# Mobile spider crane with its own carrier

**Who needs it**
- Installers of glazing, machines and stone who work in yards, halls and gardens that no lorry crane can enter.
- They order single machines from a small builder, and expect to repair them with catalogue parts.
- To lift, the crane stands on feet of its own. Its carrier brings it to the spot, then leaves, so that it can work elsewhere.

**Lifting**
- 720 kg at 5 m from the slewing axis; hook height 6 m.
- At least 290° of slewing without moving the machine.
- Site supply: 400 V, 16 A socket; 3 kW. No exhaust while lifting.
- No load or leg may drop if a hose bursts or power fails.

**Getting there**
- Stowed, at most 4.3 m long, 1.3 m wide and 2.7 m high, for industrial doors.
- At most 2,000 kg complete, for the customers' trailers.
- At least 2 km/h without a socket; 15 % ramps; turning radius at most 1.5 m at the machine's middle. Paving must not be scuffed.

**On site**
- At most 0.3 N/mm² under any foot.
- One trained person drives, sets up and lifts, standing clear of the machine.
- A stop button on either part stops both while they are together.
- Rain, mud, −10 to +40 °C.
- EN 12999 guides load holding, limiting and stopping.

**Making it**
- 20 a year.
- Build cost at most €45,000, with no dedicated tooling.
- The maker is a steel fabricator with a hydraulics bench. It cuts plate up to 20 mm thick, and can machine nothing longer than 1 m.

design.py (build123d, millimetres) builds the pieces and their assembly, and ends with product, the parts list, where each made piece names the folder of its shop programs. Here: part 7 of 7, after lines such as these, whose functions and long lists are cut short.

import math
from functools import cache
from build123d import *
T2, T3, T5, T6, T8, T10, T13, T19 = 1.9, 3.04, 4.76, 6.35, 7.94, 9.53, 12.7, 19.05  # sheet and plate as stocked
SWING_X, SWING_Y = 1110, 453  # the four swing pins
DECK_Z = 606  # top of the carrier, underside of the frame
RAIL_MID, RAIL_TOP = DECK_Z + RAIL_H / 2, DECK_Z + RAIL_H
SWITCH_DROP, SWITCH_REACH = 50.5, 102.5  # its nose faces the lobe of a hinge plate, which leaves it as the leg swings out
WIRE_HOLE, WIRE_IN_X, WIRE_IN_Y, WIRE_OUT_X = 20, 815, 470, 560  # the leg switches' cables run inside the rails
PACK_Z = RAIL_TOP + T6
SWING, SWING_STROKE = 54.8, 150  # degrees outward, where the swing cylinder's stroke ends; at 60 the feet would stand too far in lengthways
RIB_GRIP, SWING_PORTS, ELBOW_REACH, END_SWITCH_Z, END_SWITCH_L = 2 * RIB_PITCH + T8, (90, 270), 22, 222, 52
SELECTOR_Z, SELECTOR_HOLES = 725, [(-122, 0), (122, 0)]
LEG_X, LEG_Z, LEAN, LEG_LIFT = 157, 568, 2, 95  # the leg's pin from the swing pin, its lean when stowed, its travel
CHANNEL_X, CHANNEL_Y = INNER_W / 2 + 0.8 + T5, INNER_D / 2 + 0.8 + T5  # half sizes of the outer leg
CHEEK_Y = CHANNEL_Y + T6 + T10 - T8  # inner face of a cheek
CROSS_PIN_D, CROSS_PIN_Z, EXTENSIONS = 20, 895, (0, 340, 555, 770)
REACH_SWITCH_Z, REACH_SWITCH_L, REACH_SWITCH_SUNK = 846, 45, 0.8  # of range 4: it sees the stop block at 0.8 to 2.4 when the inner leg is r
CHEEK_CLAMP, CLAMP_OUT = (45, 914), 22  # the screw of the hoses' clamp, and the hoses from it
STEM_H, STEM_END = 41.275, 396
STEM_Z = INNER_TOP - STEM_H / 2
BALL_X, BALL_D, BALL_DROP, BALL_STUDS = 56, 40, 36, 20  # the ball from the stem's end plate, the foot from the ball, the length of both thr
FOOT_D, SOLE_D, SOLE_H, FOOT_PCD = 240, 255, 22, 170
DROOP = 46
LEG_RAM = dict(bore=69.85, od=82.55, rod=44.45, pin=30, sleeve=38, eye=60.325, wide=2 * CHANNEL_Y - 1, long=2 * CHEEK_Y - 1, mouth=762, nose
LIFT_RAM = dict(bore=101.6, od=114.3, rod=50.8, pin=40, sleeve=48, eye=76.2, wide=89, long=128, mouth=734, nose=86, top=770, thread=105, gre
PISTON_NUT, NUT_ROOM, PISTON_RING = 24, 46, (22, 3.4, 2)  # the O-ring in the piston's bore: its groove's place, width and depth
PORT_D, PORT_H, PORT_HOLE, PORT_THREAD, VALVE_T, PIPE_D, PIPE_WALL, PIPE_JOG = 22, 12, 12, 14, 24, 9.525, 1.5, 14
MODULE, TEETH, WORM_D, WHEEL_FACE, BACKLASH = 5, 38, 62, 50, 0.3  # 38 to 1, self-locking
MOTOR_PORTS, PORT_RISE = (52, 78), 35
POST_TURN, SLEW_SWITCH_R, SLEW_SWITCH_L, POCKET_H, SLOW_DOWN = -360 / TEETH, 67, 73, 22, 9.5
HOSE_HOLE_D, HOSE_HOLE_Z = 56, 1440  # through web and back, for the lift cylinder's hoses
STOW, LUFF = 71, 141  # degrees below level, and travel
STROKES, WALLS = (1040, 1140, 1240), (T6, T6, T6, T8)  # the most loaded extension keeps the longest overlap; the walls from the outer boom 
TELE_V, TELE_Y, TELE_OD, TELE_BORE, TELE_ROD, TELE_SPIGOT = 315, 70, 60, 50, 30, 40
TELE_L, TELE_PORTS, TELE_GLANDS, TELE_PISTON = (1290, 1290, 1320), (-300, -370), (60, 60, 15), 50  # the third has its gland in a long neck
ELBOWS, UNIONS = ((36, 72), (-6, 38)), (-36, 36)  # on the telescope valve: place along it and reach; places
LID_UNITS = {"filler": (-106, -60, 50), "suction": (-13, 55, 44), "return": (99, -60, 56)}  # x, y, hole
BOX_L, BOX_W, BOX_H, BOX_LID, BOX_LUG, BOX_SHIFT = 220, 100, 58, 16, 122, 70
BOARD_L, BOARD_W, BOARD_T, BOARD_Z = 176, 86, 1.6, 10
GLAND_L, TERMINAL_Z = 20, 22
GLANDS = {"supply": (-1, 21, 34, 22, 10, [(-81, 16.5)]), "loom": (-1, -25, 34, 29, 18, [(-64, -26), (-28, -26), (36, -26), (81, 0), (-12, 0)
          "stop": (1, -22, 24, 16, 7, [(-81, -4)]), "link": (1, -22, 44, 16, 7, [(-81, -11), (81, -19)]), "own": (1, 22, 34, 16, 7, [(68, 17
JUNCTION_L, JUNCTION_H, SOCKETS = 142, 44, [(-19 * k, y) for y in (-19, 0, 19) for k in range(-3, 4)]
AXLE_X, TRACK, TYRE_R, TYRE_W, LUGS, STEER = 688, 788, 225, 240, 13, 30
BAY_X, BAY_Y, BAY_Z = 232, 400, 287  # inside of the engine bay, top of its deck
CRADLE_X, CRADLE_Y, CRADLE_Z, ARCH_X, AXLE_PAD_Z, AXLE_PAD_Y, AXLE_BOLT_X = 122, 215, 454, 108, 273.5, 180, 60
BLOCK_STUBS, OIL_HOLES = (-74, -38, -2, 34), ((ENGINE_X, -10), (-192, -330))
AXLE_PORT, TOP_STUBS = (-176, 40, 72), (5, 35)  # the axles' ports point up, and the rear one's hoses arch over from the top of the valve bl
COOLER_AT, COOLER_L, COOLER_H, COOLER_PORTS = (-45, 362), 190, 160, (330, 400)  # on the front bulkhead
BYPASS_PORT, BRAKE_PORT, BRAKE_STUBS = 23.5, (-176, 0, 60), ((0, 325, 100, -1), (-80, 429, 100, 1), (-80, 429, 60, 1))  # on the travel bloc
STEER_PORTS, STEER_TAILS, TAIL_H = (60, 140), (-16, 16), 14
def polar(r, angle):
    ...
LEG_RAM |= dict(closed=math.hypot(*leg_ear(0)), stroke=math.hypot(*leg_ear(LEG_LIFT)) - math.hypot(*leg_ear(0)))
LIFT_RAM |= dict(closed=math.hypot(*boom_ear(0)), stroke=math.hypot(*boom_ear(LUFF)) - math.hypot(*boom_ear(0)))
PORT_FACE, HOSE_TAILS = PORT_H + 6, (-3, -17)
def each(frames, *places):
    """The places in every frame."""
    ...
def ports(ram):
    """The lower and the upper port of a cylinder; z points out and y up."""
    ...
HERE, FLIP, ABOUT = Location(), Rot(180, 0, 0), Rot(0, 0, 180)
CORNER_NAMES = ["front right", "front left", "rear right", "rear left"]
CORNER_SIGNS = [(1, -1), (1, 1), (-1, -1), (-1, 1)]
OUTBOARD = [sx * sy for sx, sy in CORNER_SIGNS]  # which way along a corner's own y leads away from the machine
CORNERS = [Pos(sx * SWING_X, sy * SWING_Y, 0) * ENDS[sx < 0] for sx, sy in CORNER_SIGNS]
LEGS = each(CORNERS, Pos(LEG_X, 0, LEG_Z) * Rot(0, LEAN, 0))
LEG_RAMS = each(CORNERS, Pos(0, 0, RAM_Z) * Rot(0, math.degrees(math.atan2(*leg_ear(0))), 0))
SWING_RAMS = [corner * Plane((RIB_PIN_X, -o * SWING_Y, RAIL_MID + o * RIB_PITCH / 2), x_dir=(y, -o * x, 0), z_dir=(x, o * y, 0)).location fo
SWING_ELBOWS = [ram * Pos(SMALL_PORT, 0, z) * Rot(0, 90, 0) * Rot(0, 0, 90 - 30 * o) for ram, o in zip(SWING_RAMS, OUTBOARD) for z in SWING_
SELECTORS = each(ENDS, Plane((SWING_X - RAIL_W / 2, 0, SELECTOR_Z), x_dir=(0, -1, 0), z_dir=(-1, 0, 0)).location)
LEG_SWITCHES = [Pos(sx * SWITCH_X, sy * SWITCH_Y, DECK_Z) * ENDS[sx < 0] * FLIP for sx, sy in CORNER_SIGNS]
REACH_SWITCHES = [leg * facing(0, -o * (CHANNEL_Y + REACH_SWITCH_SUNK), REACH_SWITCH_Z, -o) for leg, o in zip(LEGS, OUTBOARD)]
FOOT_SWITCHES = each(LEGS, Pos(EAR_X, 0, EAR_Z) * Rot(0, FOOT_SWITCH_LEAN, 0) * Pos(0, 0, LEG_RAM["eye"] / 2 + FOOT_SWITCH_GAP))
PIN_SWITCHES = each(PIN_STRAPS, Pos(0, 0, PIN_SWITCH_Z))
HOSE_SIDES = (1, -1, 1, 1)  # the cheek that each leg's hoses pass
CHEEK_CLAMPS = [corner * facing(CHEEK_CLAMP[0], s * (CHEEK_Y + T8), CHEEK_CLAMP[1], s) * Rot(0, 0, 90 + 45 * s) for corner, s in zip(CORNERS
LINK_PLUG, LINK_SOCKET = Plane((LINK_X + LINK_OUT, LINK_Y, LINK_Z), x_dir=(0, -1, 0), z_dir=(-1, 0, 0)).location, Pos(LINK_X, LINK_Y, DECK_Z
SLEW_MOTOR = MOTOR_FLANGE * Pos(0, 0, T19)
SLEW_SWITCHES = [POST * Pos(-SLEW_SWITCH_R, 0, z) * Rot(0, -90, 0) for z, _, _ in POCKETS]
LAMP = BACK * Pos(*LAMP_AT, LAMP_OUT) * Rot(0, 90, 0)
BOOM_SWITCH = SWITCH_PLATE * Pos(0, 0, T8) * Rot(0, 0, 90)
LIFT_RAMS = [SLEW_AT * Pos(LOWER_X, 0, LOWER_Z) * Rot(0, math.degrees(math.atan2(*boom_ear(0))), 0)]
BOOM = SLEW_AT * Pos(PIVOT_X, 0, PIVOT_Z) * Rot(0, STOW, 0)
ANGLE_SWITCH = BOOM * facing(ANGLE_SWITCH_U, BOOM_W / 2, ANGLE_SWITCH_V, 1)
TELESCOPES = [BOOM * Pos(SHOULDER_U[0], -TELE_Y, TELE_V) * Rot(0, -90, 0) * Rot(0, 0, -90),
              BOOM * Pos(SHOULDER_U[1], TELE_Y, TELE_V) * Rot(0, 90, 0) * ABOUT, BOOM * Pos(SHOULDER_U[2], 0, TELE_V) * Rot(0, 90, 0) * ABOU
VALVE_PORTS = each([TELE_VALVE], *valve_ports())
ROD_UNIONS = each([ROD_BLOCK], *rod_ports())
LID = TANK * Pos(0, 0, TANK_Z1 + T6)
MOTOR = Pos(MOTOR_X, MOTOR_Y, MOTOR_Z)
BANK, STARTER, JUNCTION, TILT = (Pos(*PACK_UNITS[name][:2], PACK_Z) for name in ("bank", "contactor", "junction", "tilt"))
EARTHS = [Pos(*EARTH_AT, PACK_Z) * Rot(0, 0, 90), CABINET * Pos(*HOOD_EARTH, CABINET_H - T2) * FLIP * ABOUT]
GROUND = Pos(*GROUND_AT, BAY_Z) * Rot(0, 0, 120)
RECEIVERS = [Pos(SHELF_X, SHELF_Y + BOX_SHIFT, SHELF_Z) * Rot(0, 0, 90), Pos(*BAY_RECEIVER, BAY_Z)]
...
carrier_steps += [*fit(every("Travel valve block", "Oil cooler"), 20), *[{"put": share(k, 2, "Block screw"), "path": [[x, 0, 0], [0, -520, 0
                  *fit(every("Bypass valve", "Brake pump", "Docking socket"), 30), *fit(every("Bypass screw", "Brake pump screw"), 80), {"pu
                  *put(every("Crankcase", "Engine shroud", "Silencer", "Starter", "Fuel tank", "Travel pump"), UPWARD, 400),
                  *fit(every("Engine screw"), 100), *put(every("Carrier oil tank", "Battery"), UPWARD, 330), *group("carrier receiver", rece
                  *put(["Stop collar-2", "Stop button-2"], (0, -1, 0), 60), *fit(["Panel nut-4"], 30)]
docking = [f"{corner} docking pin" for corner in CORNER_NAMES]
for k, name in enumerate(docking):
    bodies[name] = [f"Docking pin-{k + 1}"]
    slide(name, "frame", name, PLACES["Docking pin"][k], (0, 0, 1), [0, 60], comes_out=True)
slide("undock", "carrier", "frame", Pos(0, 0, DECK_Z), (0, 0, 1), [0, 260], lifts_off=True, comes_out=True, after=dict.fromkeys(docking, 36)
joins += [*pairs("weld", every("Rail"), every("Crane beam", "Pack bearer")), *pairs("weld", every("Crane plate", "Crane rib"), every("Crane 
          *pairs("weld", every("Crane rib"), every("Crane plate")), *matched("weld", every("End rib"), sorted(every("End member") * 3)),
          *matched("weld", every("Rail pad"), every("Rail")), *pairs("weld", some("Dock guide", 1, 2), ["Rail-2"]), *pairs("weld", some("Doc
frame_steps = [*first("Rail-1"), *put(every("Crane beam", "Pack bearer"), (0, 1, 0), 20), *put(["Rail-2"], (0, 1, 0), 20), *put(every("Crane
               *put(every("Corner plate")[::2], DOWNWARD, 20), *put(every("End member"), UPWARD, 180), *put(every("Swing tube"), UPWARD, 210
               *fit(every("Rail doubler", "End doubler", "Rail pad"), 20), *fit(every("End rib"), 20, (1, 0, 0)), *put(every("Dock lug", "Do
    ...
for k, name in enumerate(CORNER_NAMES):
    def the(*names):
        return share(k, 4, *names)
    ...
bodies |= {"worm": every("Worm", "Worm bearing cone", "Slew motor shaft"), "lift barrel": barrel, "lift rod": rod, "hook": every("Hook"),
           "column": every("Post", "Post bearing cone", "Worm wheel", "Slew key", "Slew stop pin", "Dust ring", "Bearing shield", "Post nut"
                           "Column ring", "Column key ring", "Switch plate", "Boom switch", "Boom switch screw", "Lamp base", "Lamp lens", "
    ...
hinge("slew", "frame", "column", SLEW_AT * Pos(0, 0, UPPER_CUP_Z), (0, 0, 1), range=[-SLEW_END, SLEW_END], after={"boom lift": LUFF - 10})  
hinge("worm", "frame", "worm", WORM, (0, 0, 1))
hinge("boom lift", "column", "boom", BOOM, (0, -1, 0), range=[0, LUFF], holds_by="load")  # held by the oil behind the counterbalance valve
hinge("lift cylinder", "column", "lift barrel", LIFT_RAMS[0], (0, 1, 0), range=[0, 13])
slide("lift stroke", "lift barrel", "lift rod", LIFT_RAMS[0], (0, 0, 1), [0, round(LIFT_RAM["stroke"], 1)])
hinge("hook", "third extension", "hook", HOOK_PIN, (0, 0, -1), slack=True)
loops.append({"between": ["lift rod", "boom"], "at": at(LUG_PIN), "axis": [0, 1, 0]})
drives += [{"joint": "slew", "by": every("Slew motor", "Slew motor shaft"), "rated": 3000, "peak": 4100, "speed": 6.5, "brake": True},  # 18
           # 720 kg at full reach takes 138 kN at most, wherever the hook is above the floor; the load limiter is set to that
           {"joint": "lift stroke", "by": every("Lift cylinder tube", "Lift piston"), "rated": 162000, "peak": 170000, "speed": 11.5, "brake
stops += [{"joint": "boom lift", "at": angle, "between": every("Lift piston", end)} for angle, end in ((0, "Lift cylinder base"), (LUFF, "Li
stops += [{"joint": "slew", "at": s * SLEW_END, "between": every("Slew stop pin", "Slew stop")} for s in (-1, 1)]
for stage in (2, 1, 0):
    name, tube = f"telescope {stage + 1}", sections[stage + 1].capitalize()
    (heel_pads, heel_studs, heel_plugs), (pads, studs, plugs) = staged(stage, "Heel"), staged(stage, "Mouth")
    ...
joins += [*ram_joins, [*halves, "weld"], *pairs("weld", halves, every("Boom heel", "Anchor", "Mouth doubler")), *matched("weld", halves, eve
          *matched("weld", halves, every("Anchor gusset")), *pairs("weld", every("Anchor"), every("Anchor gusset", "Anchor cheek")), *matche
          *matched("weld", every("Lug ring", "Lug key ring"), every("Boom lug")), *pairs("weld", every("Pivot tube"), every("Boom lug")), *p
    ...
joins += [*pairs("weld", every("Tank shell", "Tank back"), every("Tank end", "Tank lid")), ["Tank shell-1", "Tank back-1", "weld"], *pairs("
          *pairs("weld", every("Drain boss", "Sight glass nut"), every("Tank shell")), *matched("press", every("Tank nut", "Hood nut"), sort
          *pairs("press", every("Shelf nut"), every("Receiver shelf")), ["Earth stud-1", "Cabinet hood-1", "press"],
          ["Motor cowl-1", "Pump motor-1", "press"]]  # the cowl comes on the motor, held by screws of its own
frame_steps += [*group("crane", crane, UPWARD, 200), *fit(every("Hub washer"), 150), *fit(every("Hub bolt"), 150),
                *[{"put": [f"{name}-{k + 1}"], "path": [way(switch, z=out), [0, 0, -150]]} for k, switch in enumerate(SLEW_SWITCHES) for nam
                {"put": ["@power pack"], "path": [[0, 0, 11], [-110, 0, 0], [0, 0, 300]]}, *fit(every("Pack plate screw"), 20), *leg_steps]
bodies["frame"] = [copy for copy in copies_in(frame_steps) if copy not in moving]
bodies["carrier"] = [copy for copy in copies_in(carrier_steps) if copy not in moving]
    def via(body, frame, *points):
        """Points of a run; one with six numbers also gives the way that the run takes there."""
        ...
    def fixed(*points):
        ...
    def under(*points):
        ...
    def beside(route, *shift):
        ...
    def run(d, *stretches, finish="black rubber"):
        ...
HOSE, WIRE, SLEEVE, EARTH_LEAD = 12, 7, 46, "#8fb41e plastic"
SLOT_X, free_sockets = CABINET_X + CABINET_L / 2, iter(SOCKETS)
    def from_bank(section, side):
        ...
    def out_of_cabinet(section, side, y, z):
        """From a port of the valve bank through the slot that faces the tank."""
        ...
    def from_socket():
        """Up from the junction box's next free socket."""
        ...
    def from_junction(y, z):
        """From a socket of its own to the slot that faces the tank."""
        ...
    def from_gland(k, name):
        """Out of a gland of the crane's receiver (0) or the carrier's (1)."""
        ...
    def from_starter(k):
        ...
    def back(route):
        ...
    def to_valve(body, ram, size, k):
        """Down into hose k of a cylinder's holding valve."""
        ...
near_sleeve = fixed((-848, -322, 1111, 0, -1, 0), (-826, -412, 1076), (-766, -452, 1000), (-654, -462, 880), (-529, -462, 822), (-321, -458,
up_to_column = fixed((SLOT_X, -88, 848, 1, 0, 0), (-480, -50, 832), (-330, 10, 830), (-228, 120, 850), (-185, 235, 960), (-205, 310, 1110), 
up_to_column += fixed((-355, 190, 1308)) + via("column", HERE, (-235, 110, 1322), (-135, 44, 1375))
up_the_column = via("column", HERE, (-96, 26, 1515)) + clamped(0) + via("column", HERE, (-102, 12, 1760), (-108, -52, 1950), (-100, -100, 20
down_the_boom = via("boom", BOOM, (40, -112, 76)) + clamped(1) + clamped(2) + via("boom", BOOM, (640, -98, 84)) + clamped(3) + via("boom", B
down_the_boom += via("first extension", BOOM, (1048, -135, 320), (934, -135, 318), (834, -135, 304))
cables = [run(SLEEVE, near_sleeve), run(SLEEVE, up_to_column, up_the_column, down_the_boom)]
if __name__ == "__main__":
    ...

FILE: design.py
    for k, side in enumerate((-1, 1)):
        for n, (name, (sx, sy)) in enumerate(zip(CORNER_NAMES, CORNER_SIGNS)):
            y, loop_y = sy * SWING_Y + 7 * side, 76 + 14 * k
            if n == 0:
                feed = from_bank(0, side) + fixed((-830 + 8 * side, -225, 1050)) + beside(near_sleeve, 0, 7 * side, 0) + fixed((0, y, 780), (450, y, 778), (820, y, 778))
            elif n == 2:
                feed = out_of_cabinet(1, side, -136, 848 + 7 * side) + fixed((-592 + 7 * side, -200, 815), (-592 + 7 * side, -330, 786), (-670, y, 779), (-820, y, 778))
            else:
                x = -600 + 14 * k + 28 * (n == 1)
                feed = out_of_cabinet(5 + n // 2, side, -40, 827 + 14 * k + 28 * (n == 1)) + fixed((x, 30, 815), (x, 180, 790), (x, 360, 784), (x + 100 * sx, y, 779))
                feed += fixed(*[(0, y, 778), (450, y, 778)] * (sx > 0), (sx * 820, y, 778))
            along_rail = beside(feed[2 if n == 0 else 3:], 0, 0, 10)
            feed += fixed((sx * (985 + 12 * k), sy * 405, 786), (sx * (1022 + 22 * k), sy * 260, 772), (sx * (1022 + 22 * k), sy * 110, SELECTOR_Z + 33, 0, -sy, 0))
            to_corner = fixed((sx * 1037, sy * (92 - 20 * k), SELECTOR_Z + 50, 0, 0, 1), (sx * 1040, sy * (150 - 6 * k), 835 + 16 * k), (sx * (1040 - 14 * k), sy * 280, 805 + 8 * k))
            to_corner += via("frame", CORNERS[n], *[(-82 - 12 * k, -106, 804 + 12 * k), (-150, -50, 802 + 14 * k), (-150, 30 + 14 * k, 806)] * (n == 2))
            hand = HOSE_SIDES[n]
            over = [(-42, 34 + 14 * k, 1204)] if hand > 0 else [(-42, -56 - 14 * k, 1240), (-84 - 14 * k, -16, 1238), (-72 - 6 * k, 4 + 14 * k, 1190)]
            elbow, o = SWING_ELBOWS[2 * n + k], OUTBOARD[n]
            cables += [run(HOSE, feed),
                       run(HOSE, to_corner, via(f"{name} bracket", CORNERS[n], (-61, hand * (loop_y + 10), 850)), via(f"{name} bracket", CHEEK_CLAMPS[n], (0, CLAMP_OUT, loop_y - CHEEK_Y - T8, -hand, 0, 0)),
                           via(f"{name} barrel", CORNERS[n], (91, hand * loop_y, 1046), (84, hand * loop_y, 1146), (22, hand * (loop_y - 8), 1210), *over), to_valve(f"{name} barrel", LEG_RAMS[n], LEG_RAM, k)),
                       run(10, fixed((sx * 1037, sy * (20 + 22 * k), SELECTOR_Z + 50, 0, 0, 1), (sx * 1090, sy * (12 + 22 * k), 846), (sx * 1200, sy * (6 + 44 * k), 808), (sx * (1262 + 18 * k), sy * (6 + 110 * k), 762 + 20 * o)),
                           via(f"{name} swing barrel", elbow, (0, -26, ELBOW_REACH, 0, 1, 0)))]
            if k:  # a lead goes with the hoses to the bracket, in a slack loop past the leg's pin to the extension switch, and on from its plug to the pin switch and the foot switch
                start = from_socket() + fixed((-838, -170, 1040)) if n == 0 else from_junction(*along_rail[0][1][1:])[:-1]
                cables += [run(5, start, along_rail, via("frame", CORNERS[n], (-170, -o * 70, 803)), via(f"{name} bracket", CORNERS[n], (-61, -o * 112, 850), (40, -o * 104, 868), (120, -o * 84, 800)),
                               via(f"{name} leg", LEGS[n], (50, -o * 74, 250), (40, -o * 64, 420), (20, -o * 62, 660), (0, -o * 112, 800)), via(f"{name} leg", REACH_SWITCHES[n], (0, 0, REACH_SWITCH_L, 0, 0, -1))),
                           run(5, via(f"{name} leg", REACH_SWITCHES[n], (0, 0, REACH_SWITCH_L, 0, 0, 1)), via(f"{name} leg", LEGS[n], (0, -o * 128, 869)),
                               via(f"{name} leg", PIN_SWITCHES[n], (0, 0, REACH_SWITCH_L, 0, 0, -1))),
                           run(5, via(f"{name} leg", PIN_SWITCHES[n], (0, 0, REACH_SWITCH_L, 0, 0, 1)),
                               via(f"{name} leg", LEGS[n], (-10, -o * 126, 938), (-40, -o * 58, 1060), (-64, -o * 54, 1280), (-104, -o * 46, 1368), (-98, -o * 8, 1362)), via(f"{name} leg", FOOT_SWITCHES[n], (0, 0, REACH_SWITCH_L, 0, 0, -1))),
                           run(5, via("frame", SELECTORS[n // 2], (55 * sx, -80, 51, 0, 0, 1)), fixed((sx * 1000, sy * 30, 700), (sx * 1010, sy * 60, 790), (sx * 1100, sy * 70, 826), (sx * 1215, sy * 90, 800), (sx * 1285, sy * 130, 745 + 25 * o)),
                               via(f"{name} swing barrel", SWING_RAMS[n], (END_SWITCH_L, 0, END_SWITCH_Z, -1, 0, 0)))]
        cables += [run(HOSE, out_of_cabinet(2, side, -88 + 7 * side, 841)[:-1], beside(up_to_column, 0, 7 * side, -7), via("column", HERE, (-90, 8 * side, HOSE_HOLE_Z - 6), (10, 8 * side, HOSE_HOLE_Z + 8)),
                       to_valve("lift barrel", LIFT_RAMS[0], LIFT_RAM, k)),
                   run(HOSE, out_of_cabinet(3, side, -88 + 7 * side, 855)[:-1], beside(up_to_column + up_the_column + down_the_boom, 0, 7 * side, 7), via("first extension", BOOM, (700, -126, 262 + 16 * side)),
                       via("first extension", VALVE_PORTS[k], (0, -26, ELBOWS[k][1], 0, 1, 0))),
                   run(HOSE, out_of_cabinet(4, side, -56, 848 + 7 * side), fixed((-480, 4 - 30 * k, 812 + 14 * k), (-330, 30 - 36 * k, 852), (-250, 8 - 22 * k, 875)), via("frame", SLEW_MOTOR * Rot(0, 0, -PORT_RISE), (-52, 0, MOTOR_PORTS[k], 1, 0, 0))),
                   run(HOSE, via("first extension", VALVE_PORTS[2 + k], (0, 0, 26, 0, 0, 1)), via("first extension", BOOM, (610 - 72 * k, -70, 412), (760, 20 + 14 * k, 372), (1020, 30 + 14 * k, 392)),
                       via("first extension", TELESCOPES[1], (TELE_OD / 2 + 62, 0, TELE_PORTS[1 - k] - 34), (TELE_OD / 2 + 20, 0, TELE_PORTS[1 - k], -1, 0, 0))),
                   run(HOSE, via("second extension", ROD_UNIONS[k], (0, 0, 26, 0, 0, 1)), via("second extension", BOOM, (1510 + 12 * k, 52 - 16 * k, 406 + 8 * k), (1380, 30 - 44 * k, 402)),
                       via("second extension", TELESCOPES[2], (TELE_OD / 2 + 56, 0, TELE_PORTS[k] + 34), (TELE_OD / 2 + 20, 0, TELE_PORTS[k], -1, 0, 0)))]
        stub, across_bay = BLOCK * Pos(0, 0, T5 + 156), under((-400, 30 + 14 * k, 488), (-BAY_X, 33 + 14 * k, 488), (0, 14 * k, 520), (BAY_X, -47 + 14 * k, 488))
        to_port = (AXLE_PORT[0], AXLE_PORT[1] * side, TYRE_R + AXLE_PORT[2], 0, 0, -1)
        cables += [run(16, via("carrier", BLOCK, (TOP_STUBS[k], 445, T5 + 30, 0, 1, 0)), under((-300, -TOP_STUBS[k], 515), (-378, -20 * side - 10, 542), (-470, -34 * side, 490)), via("rear axle", CRADLES[1], to_port)),
                   run(16, via("carrier", stub, (BLOCK_STUBS[3 - k], 402, 0, 0, 0, 1)), under((-452, 10 + 20 * k, 445)), across_bay, under((340, 24 * side - 20, 494), (460, 38 * side, 440)), via("front axle", CRADLES[0], to_port)),
                   run(10, via("carrier", stub, (BLOCK_STUBS[1 + 2 * k], 352, 0, 0, 0, 1)), under((-440, -70 - 12 * k, 350), (-380, -190 - 12 * k, 380), (-BAY_X, -305 - 12 * k, 398), (-170, -378, 440 + 12 * k), (-100, -391, 494 + 12 * k)),
                       via("carrier", BYPASS, (BYPASS_PORT * side, 2, 0, 0, 0, 1))),
                   run(10, via("carrier", stub, (BLOCK_STUBS[0], 352 + 50 * k, 0, 0, 0, 1)), under((-440, 130, 380 + 30 * k), (-410 + 50 * k, 255, 420), (-380 + 34 * k, 298, 462)),
                       via("rear steering barrel", STEER_BYPASSES[1], (STEER_TAILS[k], 0, VALVE_T + TAIL_H, 0, 0, -1))),
                   run(10, via("carrier", stub, (BLOCK_STUBS[2 - k], 352 + 50 * k, 0, 0, 0, 1)), under((-462, 50, 430 + 20 * k)), beside(across_bay, 0, 0, 16),
                       under((300, -84, 468), (345 + 30 * k, -220, 420), (346 + 32 * k, -298, 456)), via("front steering barrel", STEER_BYPASSES[0], (STEER_TAILS[1 - k], 0, VALVE_T + TAIL_H, 0, 0, -1)))]
    rear_brake, front_brake, from_pump = (via("carrier", BLOCK, (y, z + up * TAIL_H, T5 + u, 0, up, 0)) for y, z, u, up in BRAKE_STUBS)
    to_brake = (BRAKE_PORT[0], BRAKE_PORT[1], TYRE_R + BRAKE_PORT[2], 1, 0, 0)
    # The rear brake's hose and the battery's lead to the isolator hang in loops, which the axles take up at full lock
    cables += [run(8, rear_brake, under((-346, 0, 250), (-388, 0, 216), (-432, 0, 236), (-466, 0, 274)), via("rear axle", CRADLES[1], to_brake)),
               run(8, front_brake, under((-310, 62, 476), (-BAY_X, 40, 474, 1, -0.1, 0), (0, 7, 502), (BAY_X, -40, 474), (345, -12, 468), (420, 0, 330)), via("front axle", CRADLES[0], to_brake)),
               run(8, from_pump, under((-300, 104, 464), (-304, 142, 436), (-294, 215, 422), (-BAY_X, 272, 412, 1, 0.3, 0.1), (-130, 305, 450), (-10, 345, 500)), via("carrier", BRAKE_PUMP, (BYPASS_PORT, -2, 0, 0, 0, 1))),
               run(8, under((-80, 250, 440, 0, 1, 0), (-62, 315, 478)), via("carrier", BRAKE_PUMP, (-BYPASS_PORT, -2, 0, 0, 0, 1)))]
    for n, (sx, sy) in enumerate(CORNER_SIGNS):
        feed = from_junction(-112 - 8 * (n % 2), 822 + 8 * (n // 2)) + fixed((-570, -100 + 10 * n, 800), (-545, -70 + 10 * n, 740), *[(-555, sy * 250, 700)], (-WIRE_OUT_X + 3.6 * sx, sy * 411, RAIL_MID, 0, sy, 0))
        feed += fixed(*[(-480, sy * SWING_Y, 680), (0, sy * SWING_Y, 630)] * (sx > 0), (sx * 740, sy * 462, 650), (sx * WIRE_IN_X, sy * WIRE_IN_Y, DECK_Z + 2, 0, 0, -1))
        cables.append(run(WIRE, feed, via("frame", LEG_SWITCHES[n], (-46, 0, SWITCH_DROP, 1, 0, 0))))
    for sx, selector in zip((1, -1), SELECTORS):
        feed = from_junction(-128, 822 + 4 * (1 + sx)) + fixed((-570, -110, 800), (-545, -90, 740)) + fixed(*[(-490, -220, 692), (-370, -340, 692), (-290, -380, 742), (-225, -380, 762), (-120, -380, 762), (200, -380, 762), (330, -380, 761), (450, -380, 740), (700, -330, 690)] if sx > 0 else [(-700, -90, 690)])
        cables.append(run(WIRE, feed, fixed((sx * 950, -70, 645)), via("frame", selector, (55 * sx, -80, 51, 0, 0, -1))))
    for body, box in zip(("frame", "carrier"), RECEIVERS):  # in each receiver the cores fan out from the glands to the board's terminals
        for name, (end, y0, z0, _, bore, ends) in GLANDS.items():
            for k, (x, y) in enumerate(GLANDS["loom"][5][2:3] if (body, name) == ("carrier", "own") else ends):
                dy, dz = polar(bore / 4 * (len(ends) > 1), 360 * k / len(ends))
                gland, high = (y0 + dy, z0 + dz, -end, 0, 0), 44 + 2 * k + 4 * end
                over = [(end * 80, y0 + 2 * dy, high), ((x + end * 90) / 2, y, high), (x + end * 14, y, high)] * (end * x < 50)
                cables.append(run(3, via(body, box, (end * (BOX_L / 2 + GLAND_L), *gland), (end * (BOX_L / 2 - 8), *gland), *over, (x, y, TERMINAL_Z if y < 17 else BOARD_Z + 3, 0, 0, -1))))
    for name, leg, o in zip(CORNER_NAMES, LEGS, OUTBOARD):  # each cross pin hangs on a chain
        pin = leg * Pos(0, o * CHANNEL_Y, CROSS_PIN_Z)
        cables.append(run(4, via(f"{name} cross pin", pin, (14, o * 12, -6)), via(f"{name} leg", pin, (45, o * 22, -60), (90, o * 16, -75), (108, -o * 5, -62), (CHANNEL_X, -o * 14, -45)), finish=ZINC))
    # Mains, 400 V 3~ and neutral, 16 A, from the inlet with its 10 A 30 mA breaker: through the sealed starter (9 A) to the pump motor (3 kW, 6.3 A), and to the potted supply; 5 x 2.5 mm2.
    # From the starter's earth terminal the motor and the supply are earthed through their cables, the pack plate and the hood by leads of their own, on bare metal.
    # The hood's three leads lie in loops, long enough to stand it beside the cabinet.
    # Crane rail, 12 V 20 A from that supply, 10 A fuse on the relay board. One loom leads from the receiver to the junction box, where every lead has its own socket.
    # Outputs: 14 proportional solenoids of the valve bank (2 A each, 1 to 14; two work at once), pulsed so that every move can creep, and ramped over 1.5 s; the dump valve (2 A) with the
    # green lamp and the starter's coil (0.6 A, output 15); the two selector valves that turn the leg sections from lift to swing (1 A each, output 16).
    # Every switch has the full 12 V from the junction box, whose AND gates join their signals.
    # Inputs: LEGS_SET, the four swing cylinders' end switches and the tilt switch through one gate; FOOT1 to 4; LEGS_OUT, the four extension switches through another; PINNED, the four pin switches through a fourth; STOWED, the boom switch;
    # BOOM_HIGH, the boom's angle switch; SLOW and END, the slew switches; PRESSURE, the lift cylinder's sensor; OIL_LEVEL; and the aerial. A broken lead reads as the safe state.
    #   Boom stowed: the legs work. Their solenoids and the selectors are fed through relay K3, which STOWED and PINNED (bridged on the carrier's board) hold without the controller, so they are dead while a cross pin is out, and once the boom has left its rest.
    #   The boom leaves its rest only with LEGS_SET, PINNED and all four feet bearing; while it is stowed it neither telescopes nor slews.
    #   Load moment allowed: 100 % with LEGS_SET, LEGS_OUT and three feet or more (the far one goes light under the rated load); 60 % without LEGS_OUT;
    #   10 %, enough to fold the empty boom, without LEGS_SET or PINNED, or with two feet off.
    #   Over what is allowed, every move that lengthens the reach or shifts the load is cut: telescoping out, slewing, lowering with BOOM_HIGH, raising without it.
    #   Telescoping in and lowering without BOOM_HIGH stay live; raising with BOOM_HIGH does so up to 110 % of what is allowed, so that too heavy a load stays on the ground.
    #   Once raising has been cut, or has run against the end of the stroke, the boom may creep down for half a second, once in 30 seconds, which lets the trapped pressure go.
    #   Slew: without SLOW it ramps down to 1 degree a second, and without END it stops; it may always turn back.
    # Each pin switch sees the tip of its cross pin beyond the far wall. The hand transmitter is not drawn
    # The docking connector joins the two boards' VIN and GND. Each feeds VIN through its own fuse and diode, so the carrier's battery keeps the crane's switches alive when the mains lead is pulled.
    # ALL_IN, the boom switch and the four leg switches through the third gate, passes from the crane's J4 through the connector to the carrier's STOWED, whose K3 feeds the travel solenoids; the empty socket bridges it.
    # Each board has two stop relays in series with all its outputs: one is held by its own stop button, the other by the other machine's, through the docking connector.
    # Docked, either button stops pump, engine and every valve of both; apart, plug and socket bridge the second loop.
    # Carrier rail, 12 V 24 Ah battery through its fuse and the isolator (100 A): the starter motor (16 mm2), and through a 15 A fuse its own relay board, for the six proportional solenoids of the
    # travel block (2 A each), the starter solenoid, the ignition and the cooler's fan (4 A); its aerial is a wire inside its box. The engine charges the battery.
    # The axles' spring brakes have lines of their own from a shuttle in the travel block, and are lifted at 20 bar by the travel pressure or by the hand pump.
    # Oil, 210 bar: tank, suction filter, pump, valve bank, two hoses to each cylinder and to the slew motor, dump valve, return filter. The third telescope cylinder is fed through the second's rod,
    # and each of the three has a counterbalance valve on its barrel. The carrier's oil returns through the cooler.
    # The sleeve from the bank to the dump valve holds its pressure and its return hose
    cables += [
        run(26, via("frame", LID * Pos(*LID_UNITS["suction"][:2]), (0, 50, 32, 0, 1, 0)), fixed((-470, 190, 1205), (-500, 335, 1185), (-503, 388, 1120)), via("frame", MOTOR, (150, 58, 0, 0, -1, 0))),
        run(16, via("frame", MOTOR, (150, -58, 0, 0, -1, 0)), fixed((-540, 128, 1030), (-585, 135, 920), (-585, 50, 850), (SLOT_X, -22, 858, -1, -0.3, 0.2), (-725, -40, 872)), via("frame", BANK, (20, 94, 95, 0, -1, 0))),
        run(34, via("frame", BANK, (-30, -94, 96, -0.4, -1, 0.3)), fixed((-848, -330, 906, 0, -1, 0), (-800, -405, 895), (-690, -412, 868), (-570, -412, 848), (-500, -352, 846, 0, 1, 0))),
        run(18, fixed((-320, -300, PACK_Z + 104, 0, 0, 1), (-326, -268, 1010), (-320, -252, 1156, 0, 0, 1))),
        run(8, via("frame", TEST_POINT, (0, 0, -24, 0, 0, -1)), fixed((-748, -250, 1020), (-730, -240, 930)), via("frame", BANK, (40, -39, 95, -1, 0, 0))),
        run(4, from_starter(3), fixed((-520, 140, 858), (-580, 100, 848), (SLOT_X, -14, 826, -1, -0.2, -0.3), (-700, -18, 825, -1, 0, 0), (-850, -18, 825, -1, 0, 0), (-878, -16, 796)), via("frame", EARTHS[0], (21.5, 0, 2.45, -1, 0, 0)), finish=EARTH_LEAD),
        run(4, via("frame", EARTHS[0], (21.5, 0, 2.45, 1, 0, 0)), fixed((-897, -10, 805), (-902, -20, 950), (-885, 20, 1090), (-880, -40, 1040), (-890, -130, 980), (-898, -110, 1090)), via("frame", EARTHS[1], (21.5, 0, 2.45, -1, 0, 0)), finish=EARTH_LEAD),
        *[run(5, from_junction(-120, 838 + 6 * k), beside(fixed((-570, -80, 800), (-545, -30, 740), (-490, 80, 692), (-370, 215, 692), (-290, 240, 742), (-225, 240, 762), (-135, 240, 762), (-108, 228, 700), (-100, 186, 636),
                                                                (-92, 140, 642)), 0, 6 * k, 0), via("frame", switch, (-10, 0, SLEW_SWITCH_L + 26), (0, 0, SLEW_SWITCH_L, 0, 0, -1))) for k, switch in enumerate(SLEW_SWITCHES)],
        run(13, fixed((-330, 255, 820, 0, -1, 0)), via("frame", STARTER, (5, 61, 43, 0, -1, 0))),
        run(13, from_starter(0), fixed((-510, 225, 818), (-595, 305, 880), (-660, 362, 965)), via("frame", MOTOR, (-70, 125, -52.5, 0, 0, 1))),
        run(WIRE, from_starter(1), fixed((-520, 145, 815), (-580, 105, 826), (-605, 25, 840), (SLOT_X, 0, 845, -1, 0, 0), (-685, 0, 845, -1, 0, 0))),
        run(WIRE, from_junction(-20, 872), fixed((-596, 30, 868), (-574, 120, 864), (-510, 200, 862)), back(from_starter(2))),
        run(9, from_gland(0, "supply"), fixed((-1012, -228, 945), (-1012, -235, 880), (-960, -190, 835), (-915, -140, 838), (-902, -90, 850), (-903, -20, 870), (-875, 10, 872, 1, 0, 0))),
        run(17, from_gland(0, "loom"), fixed((-932, -232, 958), (-926, -268, 915), (-945, -250, 862), (-915, -170, 845), (-899, -100, 828), (-892, -50, 806)), via("frame", JUNCTION, (-JUNCTION_L / 2 - 4, 18, 24, 1, 0, 0))),
        run(14, via("frame", JUNCTION, (-50, -35, 24, 0, -1, 0)), fixed((-836, -150, 801)), via("frame", BANK, (-40, -10, 28, 1, 0, 0))),
        run(6, from_gland(0, "stop"), fixed((-936, 118, 940), (-925, 108, 895), (-945, 10, 862), (-942, -90, 862), (-915, -130, 866), (-882, -150, 930), (-850, -160, 1020), (-790, -100, 1110), (-715, -70, 1050), (-705, -130, 1000), (-700, -188, 1050)),
            via("frame", STOPS[0], (0, 0, -24, 0, 0, 1))),
        run(6, from_gland(0, "link"), fixed((-925, 116, 960), (-890, 100, 880), (-780, 80, 830), (-630, 76, 800), (-570, 40, 770), (-500, 30, 700), (-370, 85, 680)), via("frame", LINK_PLUG, (0, 0, 52, 0, 0, -1))),
        run(5, from_gland(0, "own"), fixed((-996, 118, 945), (-1010, 110, 890), (-1006, 60, 865), (-965, -50, 852), (-915, -145, 874), (-884, -135, 940), (-850, -100, 1020), (-810, 10, 1110), (-770, 30, 1020), (-715, 0, 985), (-682, -12, 1050)), via("frame", AERIAL, (0, 0, -24, 0, 0, 1))),
        run(5, from_junction(-30, 878), fixed((-612, 10, 868), (-625, 78, 835), (-700, 104, 800)), via("frame", TILT, (25, 12, 20, -1, 0, 0))),
        run(WIRE, from_junction(-120, 866), fixed((-590, -150, 860), (-572, -250, 850), (-545, -300, 846, 1, 0, 0))),
        run(WIRE, from_junction(-110, 872), fixed((-600, -60, 868), (-560, 88, 864), (-560, 118, 930), (-520, 112, 1180), (-495, 40, 1236), (-470, 0, 1236, 0, -1, 0))),
        run(WIRE, from_junction(-88, 866)[:-1], beside(up_to_column + up_the_column[:3], 0, 0, 17), via("column", HERE, (-128, 0, 1950)), via("column", LAMP, (0, 0, 0, 0, 0, 1))),
        run(WIRE, from_junction(-104, 848)[:-1], beside(up_to_column + up_the_column[:4], 0, -17, 0), via("column", HERE, (-90, -108, 2080), (-66, -102, 2150)), via("column", BOOM_SWITCH, (-46, 0, 16, 1, 0, 0))),
        run(5, from_junction(-96, 872)[:-1], beside(up_to_column + up_the_column[:2], 0, 10, 10), via("column", HERE, (-128, 50, 1800), (-108, 92, 1950), (-118, 98, 2250), (-105, 100, 2385)),
            via("boom", BOOM, (60, 100, 120)), via("boom", ANGLE_SWITCH, (-60, 12, 22), (-25, 12, 20, 1, 0, 0))),
        run(WIRE, from_junction(-72, 848)[:-1], beside(up_to_column, 0, 17, 0), via("column", HERE, (-90, 0, HOSE_HOLE_Z - 18), (14, 0, HOSE_HOLE_Z - 12), (44, 42, 1380)),
            via("lift barrel", LIFT_RAMS[0] * ports(LIFT_RAM)[0] * Pos(0, 0, PORT_FACE), (-24, 70, 12, 1, 0, 0))),
        run(28, under((-36, 60, 318, 0, -1, 0), (-33, -11, 284, 0.05, -0.65, -0.75), (-30, -86, 249, 0, -1, 0), (-30, -159, 249, 0, -1, 0))),  # the travel pump's suction hose, of 19 bore
        run(16, under((-30, -271, 249, 0, -1, 0), (-90, -335, 249), (*OIL_HOLES[1], 285, -0.3, 0, 1), (-BAY_X, -290, 365), (-275, -190, 368), (-259, -61, 366, 0, 1, 0))),
        run(16, under((-337, -61, 342, 0, -1, 0), (-330, -135, 380), (-280, -125, 418), (-BAY_X - 2, -100, 420, 1, 0.3, 0), (-190, -12, 425), (0, 12, 415), (160, 22, 408), (BAY_X, 92, 402), (300, 160, 365), (292, 125, 332)),
            via("carrier", COOLER, (COOLER_AT[0] + COOLER_L / 2 + 16, COOLER_PORTS[0], T5 + 48, -1, 0, 0))),
        run(16, via("carrier", COOLER, (COOLER_AT[0] + COOLER_L / 2 + 16, COOLER_PORTS[1], T5 + 48, 1, 0, 0)), under((284, 200, 405), (BAY_X, 275, 408), (140, 278, 440), (50, 255, 455), (-15, 215, 455, -1, -0.3, 0))),
        run(8, under((155, 90, 462, 0, 0, 1), (200, 95, 476), (BAY_X + 10, 100, 432), (305, 104, 412), (350, 100, 335), (410, 92, 285)),
            via("front axle", CRADLES[0], (-215, 112, 325), (-166, 142, 388), (-ARCH_X, 150, 402, 1, 0, 0)), via("front axle", ISOLATOR, (-5, 0, -24, 0, 0, 1)), finish="red rubber"),
        run(8, via("front axle", ISOLATOR, (5, 0, -24, 0, 0, -1)), via("front axle", CRADLES[0], (-ARCH_X, 162, 402, -1, 0, 0)), under((420, 140, 370), (BAY_X, 100, 405), (205, 20, 330), (60, -30, 305), (-150, -33, 308),
            (-203, -70, 322), (-210, -150, 364), (-208, -220, 400), (-150, -385, 405), (-60, -356, 395, 1, 0.4, 0)), finish="red rubber"),
        run(8, under((155, 210, 462, 0, 0, 1), (110, 190, 498), (20, 110, 480), (20, 60, 380), (105, 25, 310)), via("carrier", GROUND, (21.5, 0, 4.25, -1, 0, 0))),
        run(5, via("front axle", ISOLATOR, (0, 6, -24, 0, 0, -1)), via("front axle", CRADLES[0], (20, 110, 425), (-45, 56, 428)), via("front axle", FUSE, (0, 4, -24, 0, 0, 1)), finish="red rubber"),
        run(9, via("front axle", FUSE, (0, -4, -24, 0, 0, -1)), via("front axle", CRADLES[0], (-52, 90, 422), (-70, 145, 416), (-ARCH_X, 156, 414, -1, 0, 0)),
            under((420, 200, 390), (BAY_X, 290, 390), (120, 305, 392), (0, 330, 385), (-150, 356, 370), (-174, 354, 338)), back(from_gland(1, "supply"))),
        run(5, under((155, 210, 462, 0, 0, 1), (150, 255, 478), (150, 292, 420), (120, 305, 392, -1, 0.2, 0))),  # the minus core of that cable
        run(14, from_gland(1, "loom"), under((-BAY_X, 300, 355), (-295, 200, 375), (-300, 95, 377, 0, -1, 0))),
        run(6, from_gland(1, "stop"), under((165, 298, 325), (170, 285, 375), (100, 288, 412), (-100, 290, 412), (-BAY_X, 290, 400), (-285, 200, 425), (-286, 110, 430), (-275, 60, 462), (-280, -300, 480)), via("carrier", STOPS[1], (0, 0, -24, 0, 0, 1))),
        run(6, from_gland(1, "link"), under((156, 302, 348), (145, 298, 392), (60, 298, 424), (-BAY_X, 296, 414), (-275, 232, 416), (-272, 122, 424), (-262, 102, 490)), via("carrier", LINK_SOCKET, (0, 0, -24, 0, 0, 1))),
        run(WIRE, from_gland(1, "own"), under((175, 345, 335), (165, 338, 378), (0, 345, 372), (-170, 275, 372), (-210, 100, 345), (-208, -30, 342), (-198, -150, 345), (-138, -215, 400, 1, 0, 0))),
        run(5, under((175, 345, 335, 1, 0, 0.4), (BAY_X, 312, 358), (305, 190, 385)), via("carrier", COOLER, (COOLER_AT[0] + 72, COOLER_AT[1], T5 + 84, -1, 0, 0)))]  # the fan's cores of that cable

    # ------------------------------------------------------------ the show
    def legs(joint, value):
        return {f"{name} {joint}": value for name in CORNER_NAMES}

    def luff(angle):
        return {"boom lift": angle, "hook": angle}

    def telescope(out):
        return {f"telescope {k + 1}": out * stroke for k, stroke in enumerate(STROKES)}

    def set_down(rise):
        """The legs' angle at which the soles of the extended legs touch the floor, with the frame risen by so much."""
        drop, reach = STEM_END + T19 + BALL_X + BALL_DROP + T10 + SOLE_H, STEM_Z + EXTENSIONS[-1]
        edges = (reach - SOLE_D / 2, reach + SOLE_D / 2)
        return round(min(math.degrees(math.asin((LEG_Z + rise) / math.hypot(drop, edge)) + math.atan2(edge, drop)) for edge in edges) - LEAN, 2)

    def oil_ways(frame, ram):
        """From the ports of a cylinder into the rooms below and above its piston."""
        rooms = ((-NUT_ROOM / 2 + 6, 0, 34.3), ((ram["bore"] + ram["rod"]) / 4, 0, ram["mouth"] / 2))
        return [{"of": "hydraulic oil", "bar": 210, "in": at(port, z=1), "out": at(frame, *room), "bore": 5} for port, room in zip(each([frame], *ports(ram)), rooms)]

    product = {
        "name": "Mobile spider crane on its wheeled carrier",
        "yearly": 20,
        "pieces": pieces,
        "bodies": bodies,
        "joins": joins,
        "joints": joints,
        "stops": stops,
        "loops": loops,
        "couples": [{"follows": "worm", "drive": "slew", "ratio": -TEETH, "between": ["Worm-1", "Worm wheel-1"]}],
        "rolls": {"along": [1, 0, 0], "wheels": [[name, f"Tyre-{k + 1}"] for k, name in enumerate(WHEEL_NAMES)]},
        "drives": drives,
        "tools": [{"on": "Hook-1", "at": at(PLACES["Hook"][0], z=-144), "payload_kg": 720}],
        "carries": [{"on": ["Hook-1"], "newtons": 7060}],
        "cables": cables,
        "order": [*carrier_steps, *group("crane chassis", frame_steps, UPWARD, 120), *fit(every("Docking pin"), 60)],
        "show": [{"move": {"roll": 700}, "seconds": 0.9},
                 {"move": {"front steering": 22, "rear steering": -22, **dict.fromkeys(docking, 40)}, "seconds": 0.5},
                 {"move": {"front steering": 0, "rear steering": 0, **legs("swing", SWING)}, "seconds": 0.8},
                 {"move": {**legs("lift", 75), **legs("foot.turn", DROOP)}, "seconds": 1.0},
                 {"move": legs("cross pin", 102), "seconds": 0.2},
                 {"move": legs("extension", EXTENSIONS[-1]), "seconds": 0.5},
                 {"move": legs("cross pin", 0), "seconds": 0.2},
                 {"move": legs("lift", set_down(0)), "seconds": 0.4},
                 {"move": {"undock": 190, **legs("lift", set_down(190))}, "seconds": 0.6},
                 {"move": luff(115), "seconds": 1.2},
                 {"move": {"slew": -90, **telescope(1)}, "seconds": 1.8},
                 {"move": luff(STOW), "seconds": 0.9},
                 {"move": {"slew": 75, **luff(105), **telescope(0.45)}, "seconds": 1.6}],
        # 3873 long and 1161 wide over the feet, which are all turned outward
        "spec": {"size": [None, None, 2429], "grams": 1580000, "volts": 400, "watts": 3000,
                 "flows": [flow for frame, ram in (*[(f, LEG_RAM) for f in LEG_RAMS], (LIFT_RAMS[0], LIFT_RAM)) for flow in oil_ways(frame, ram)]},
    }
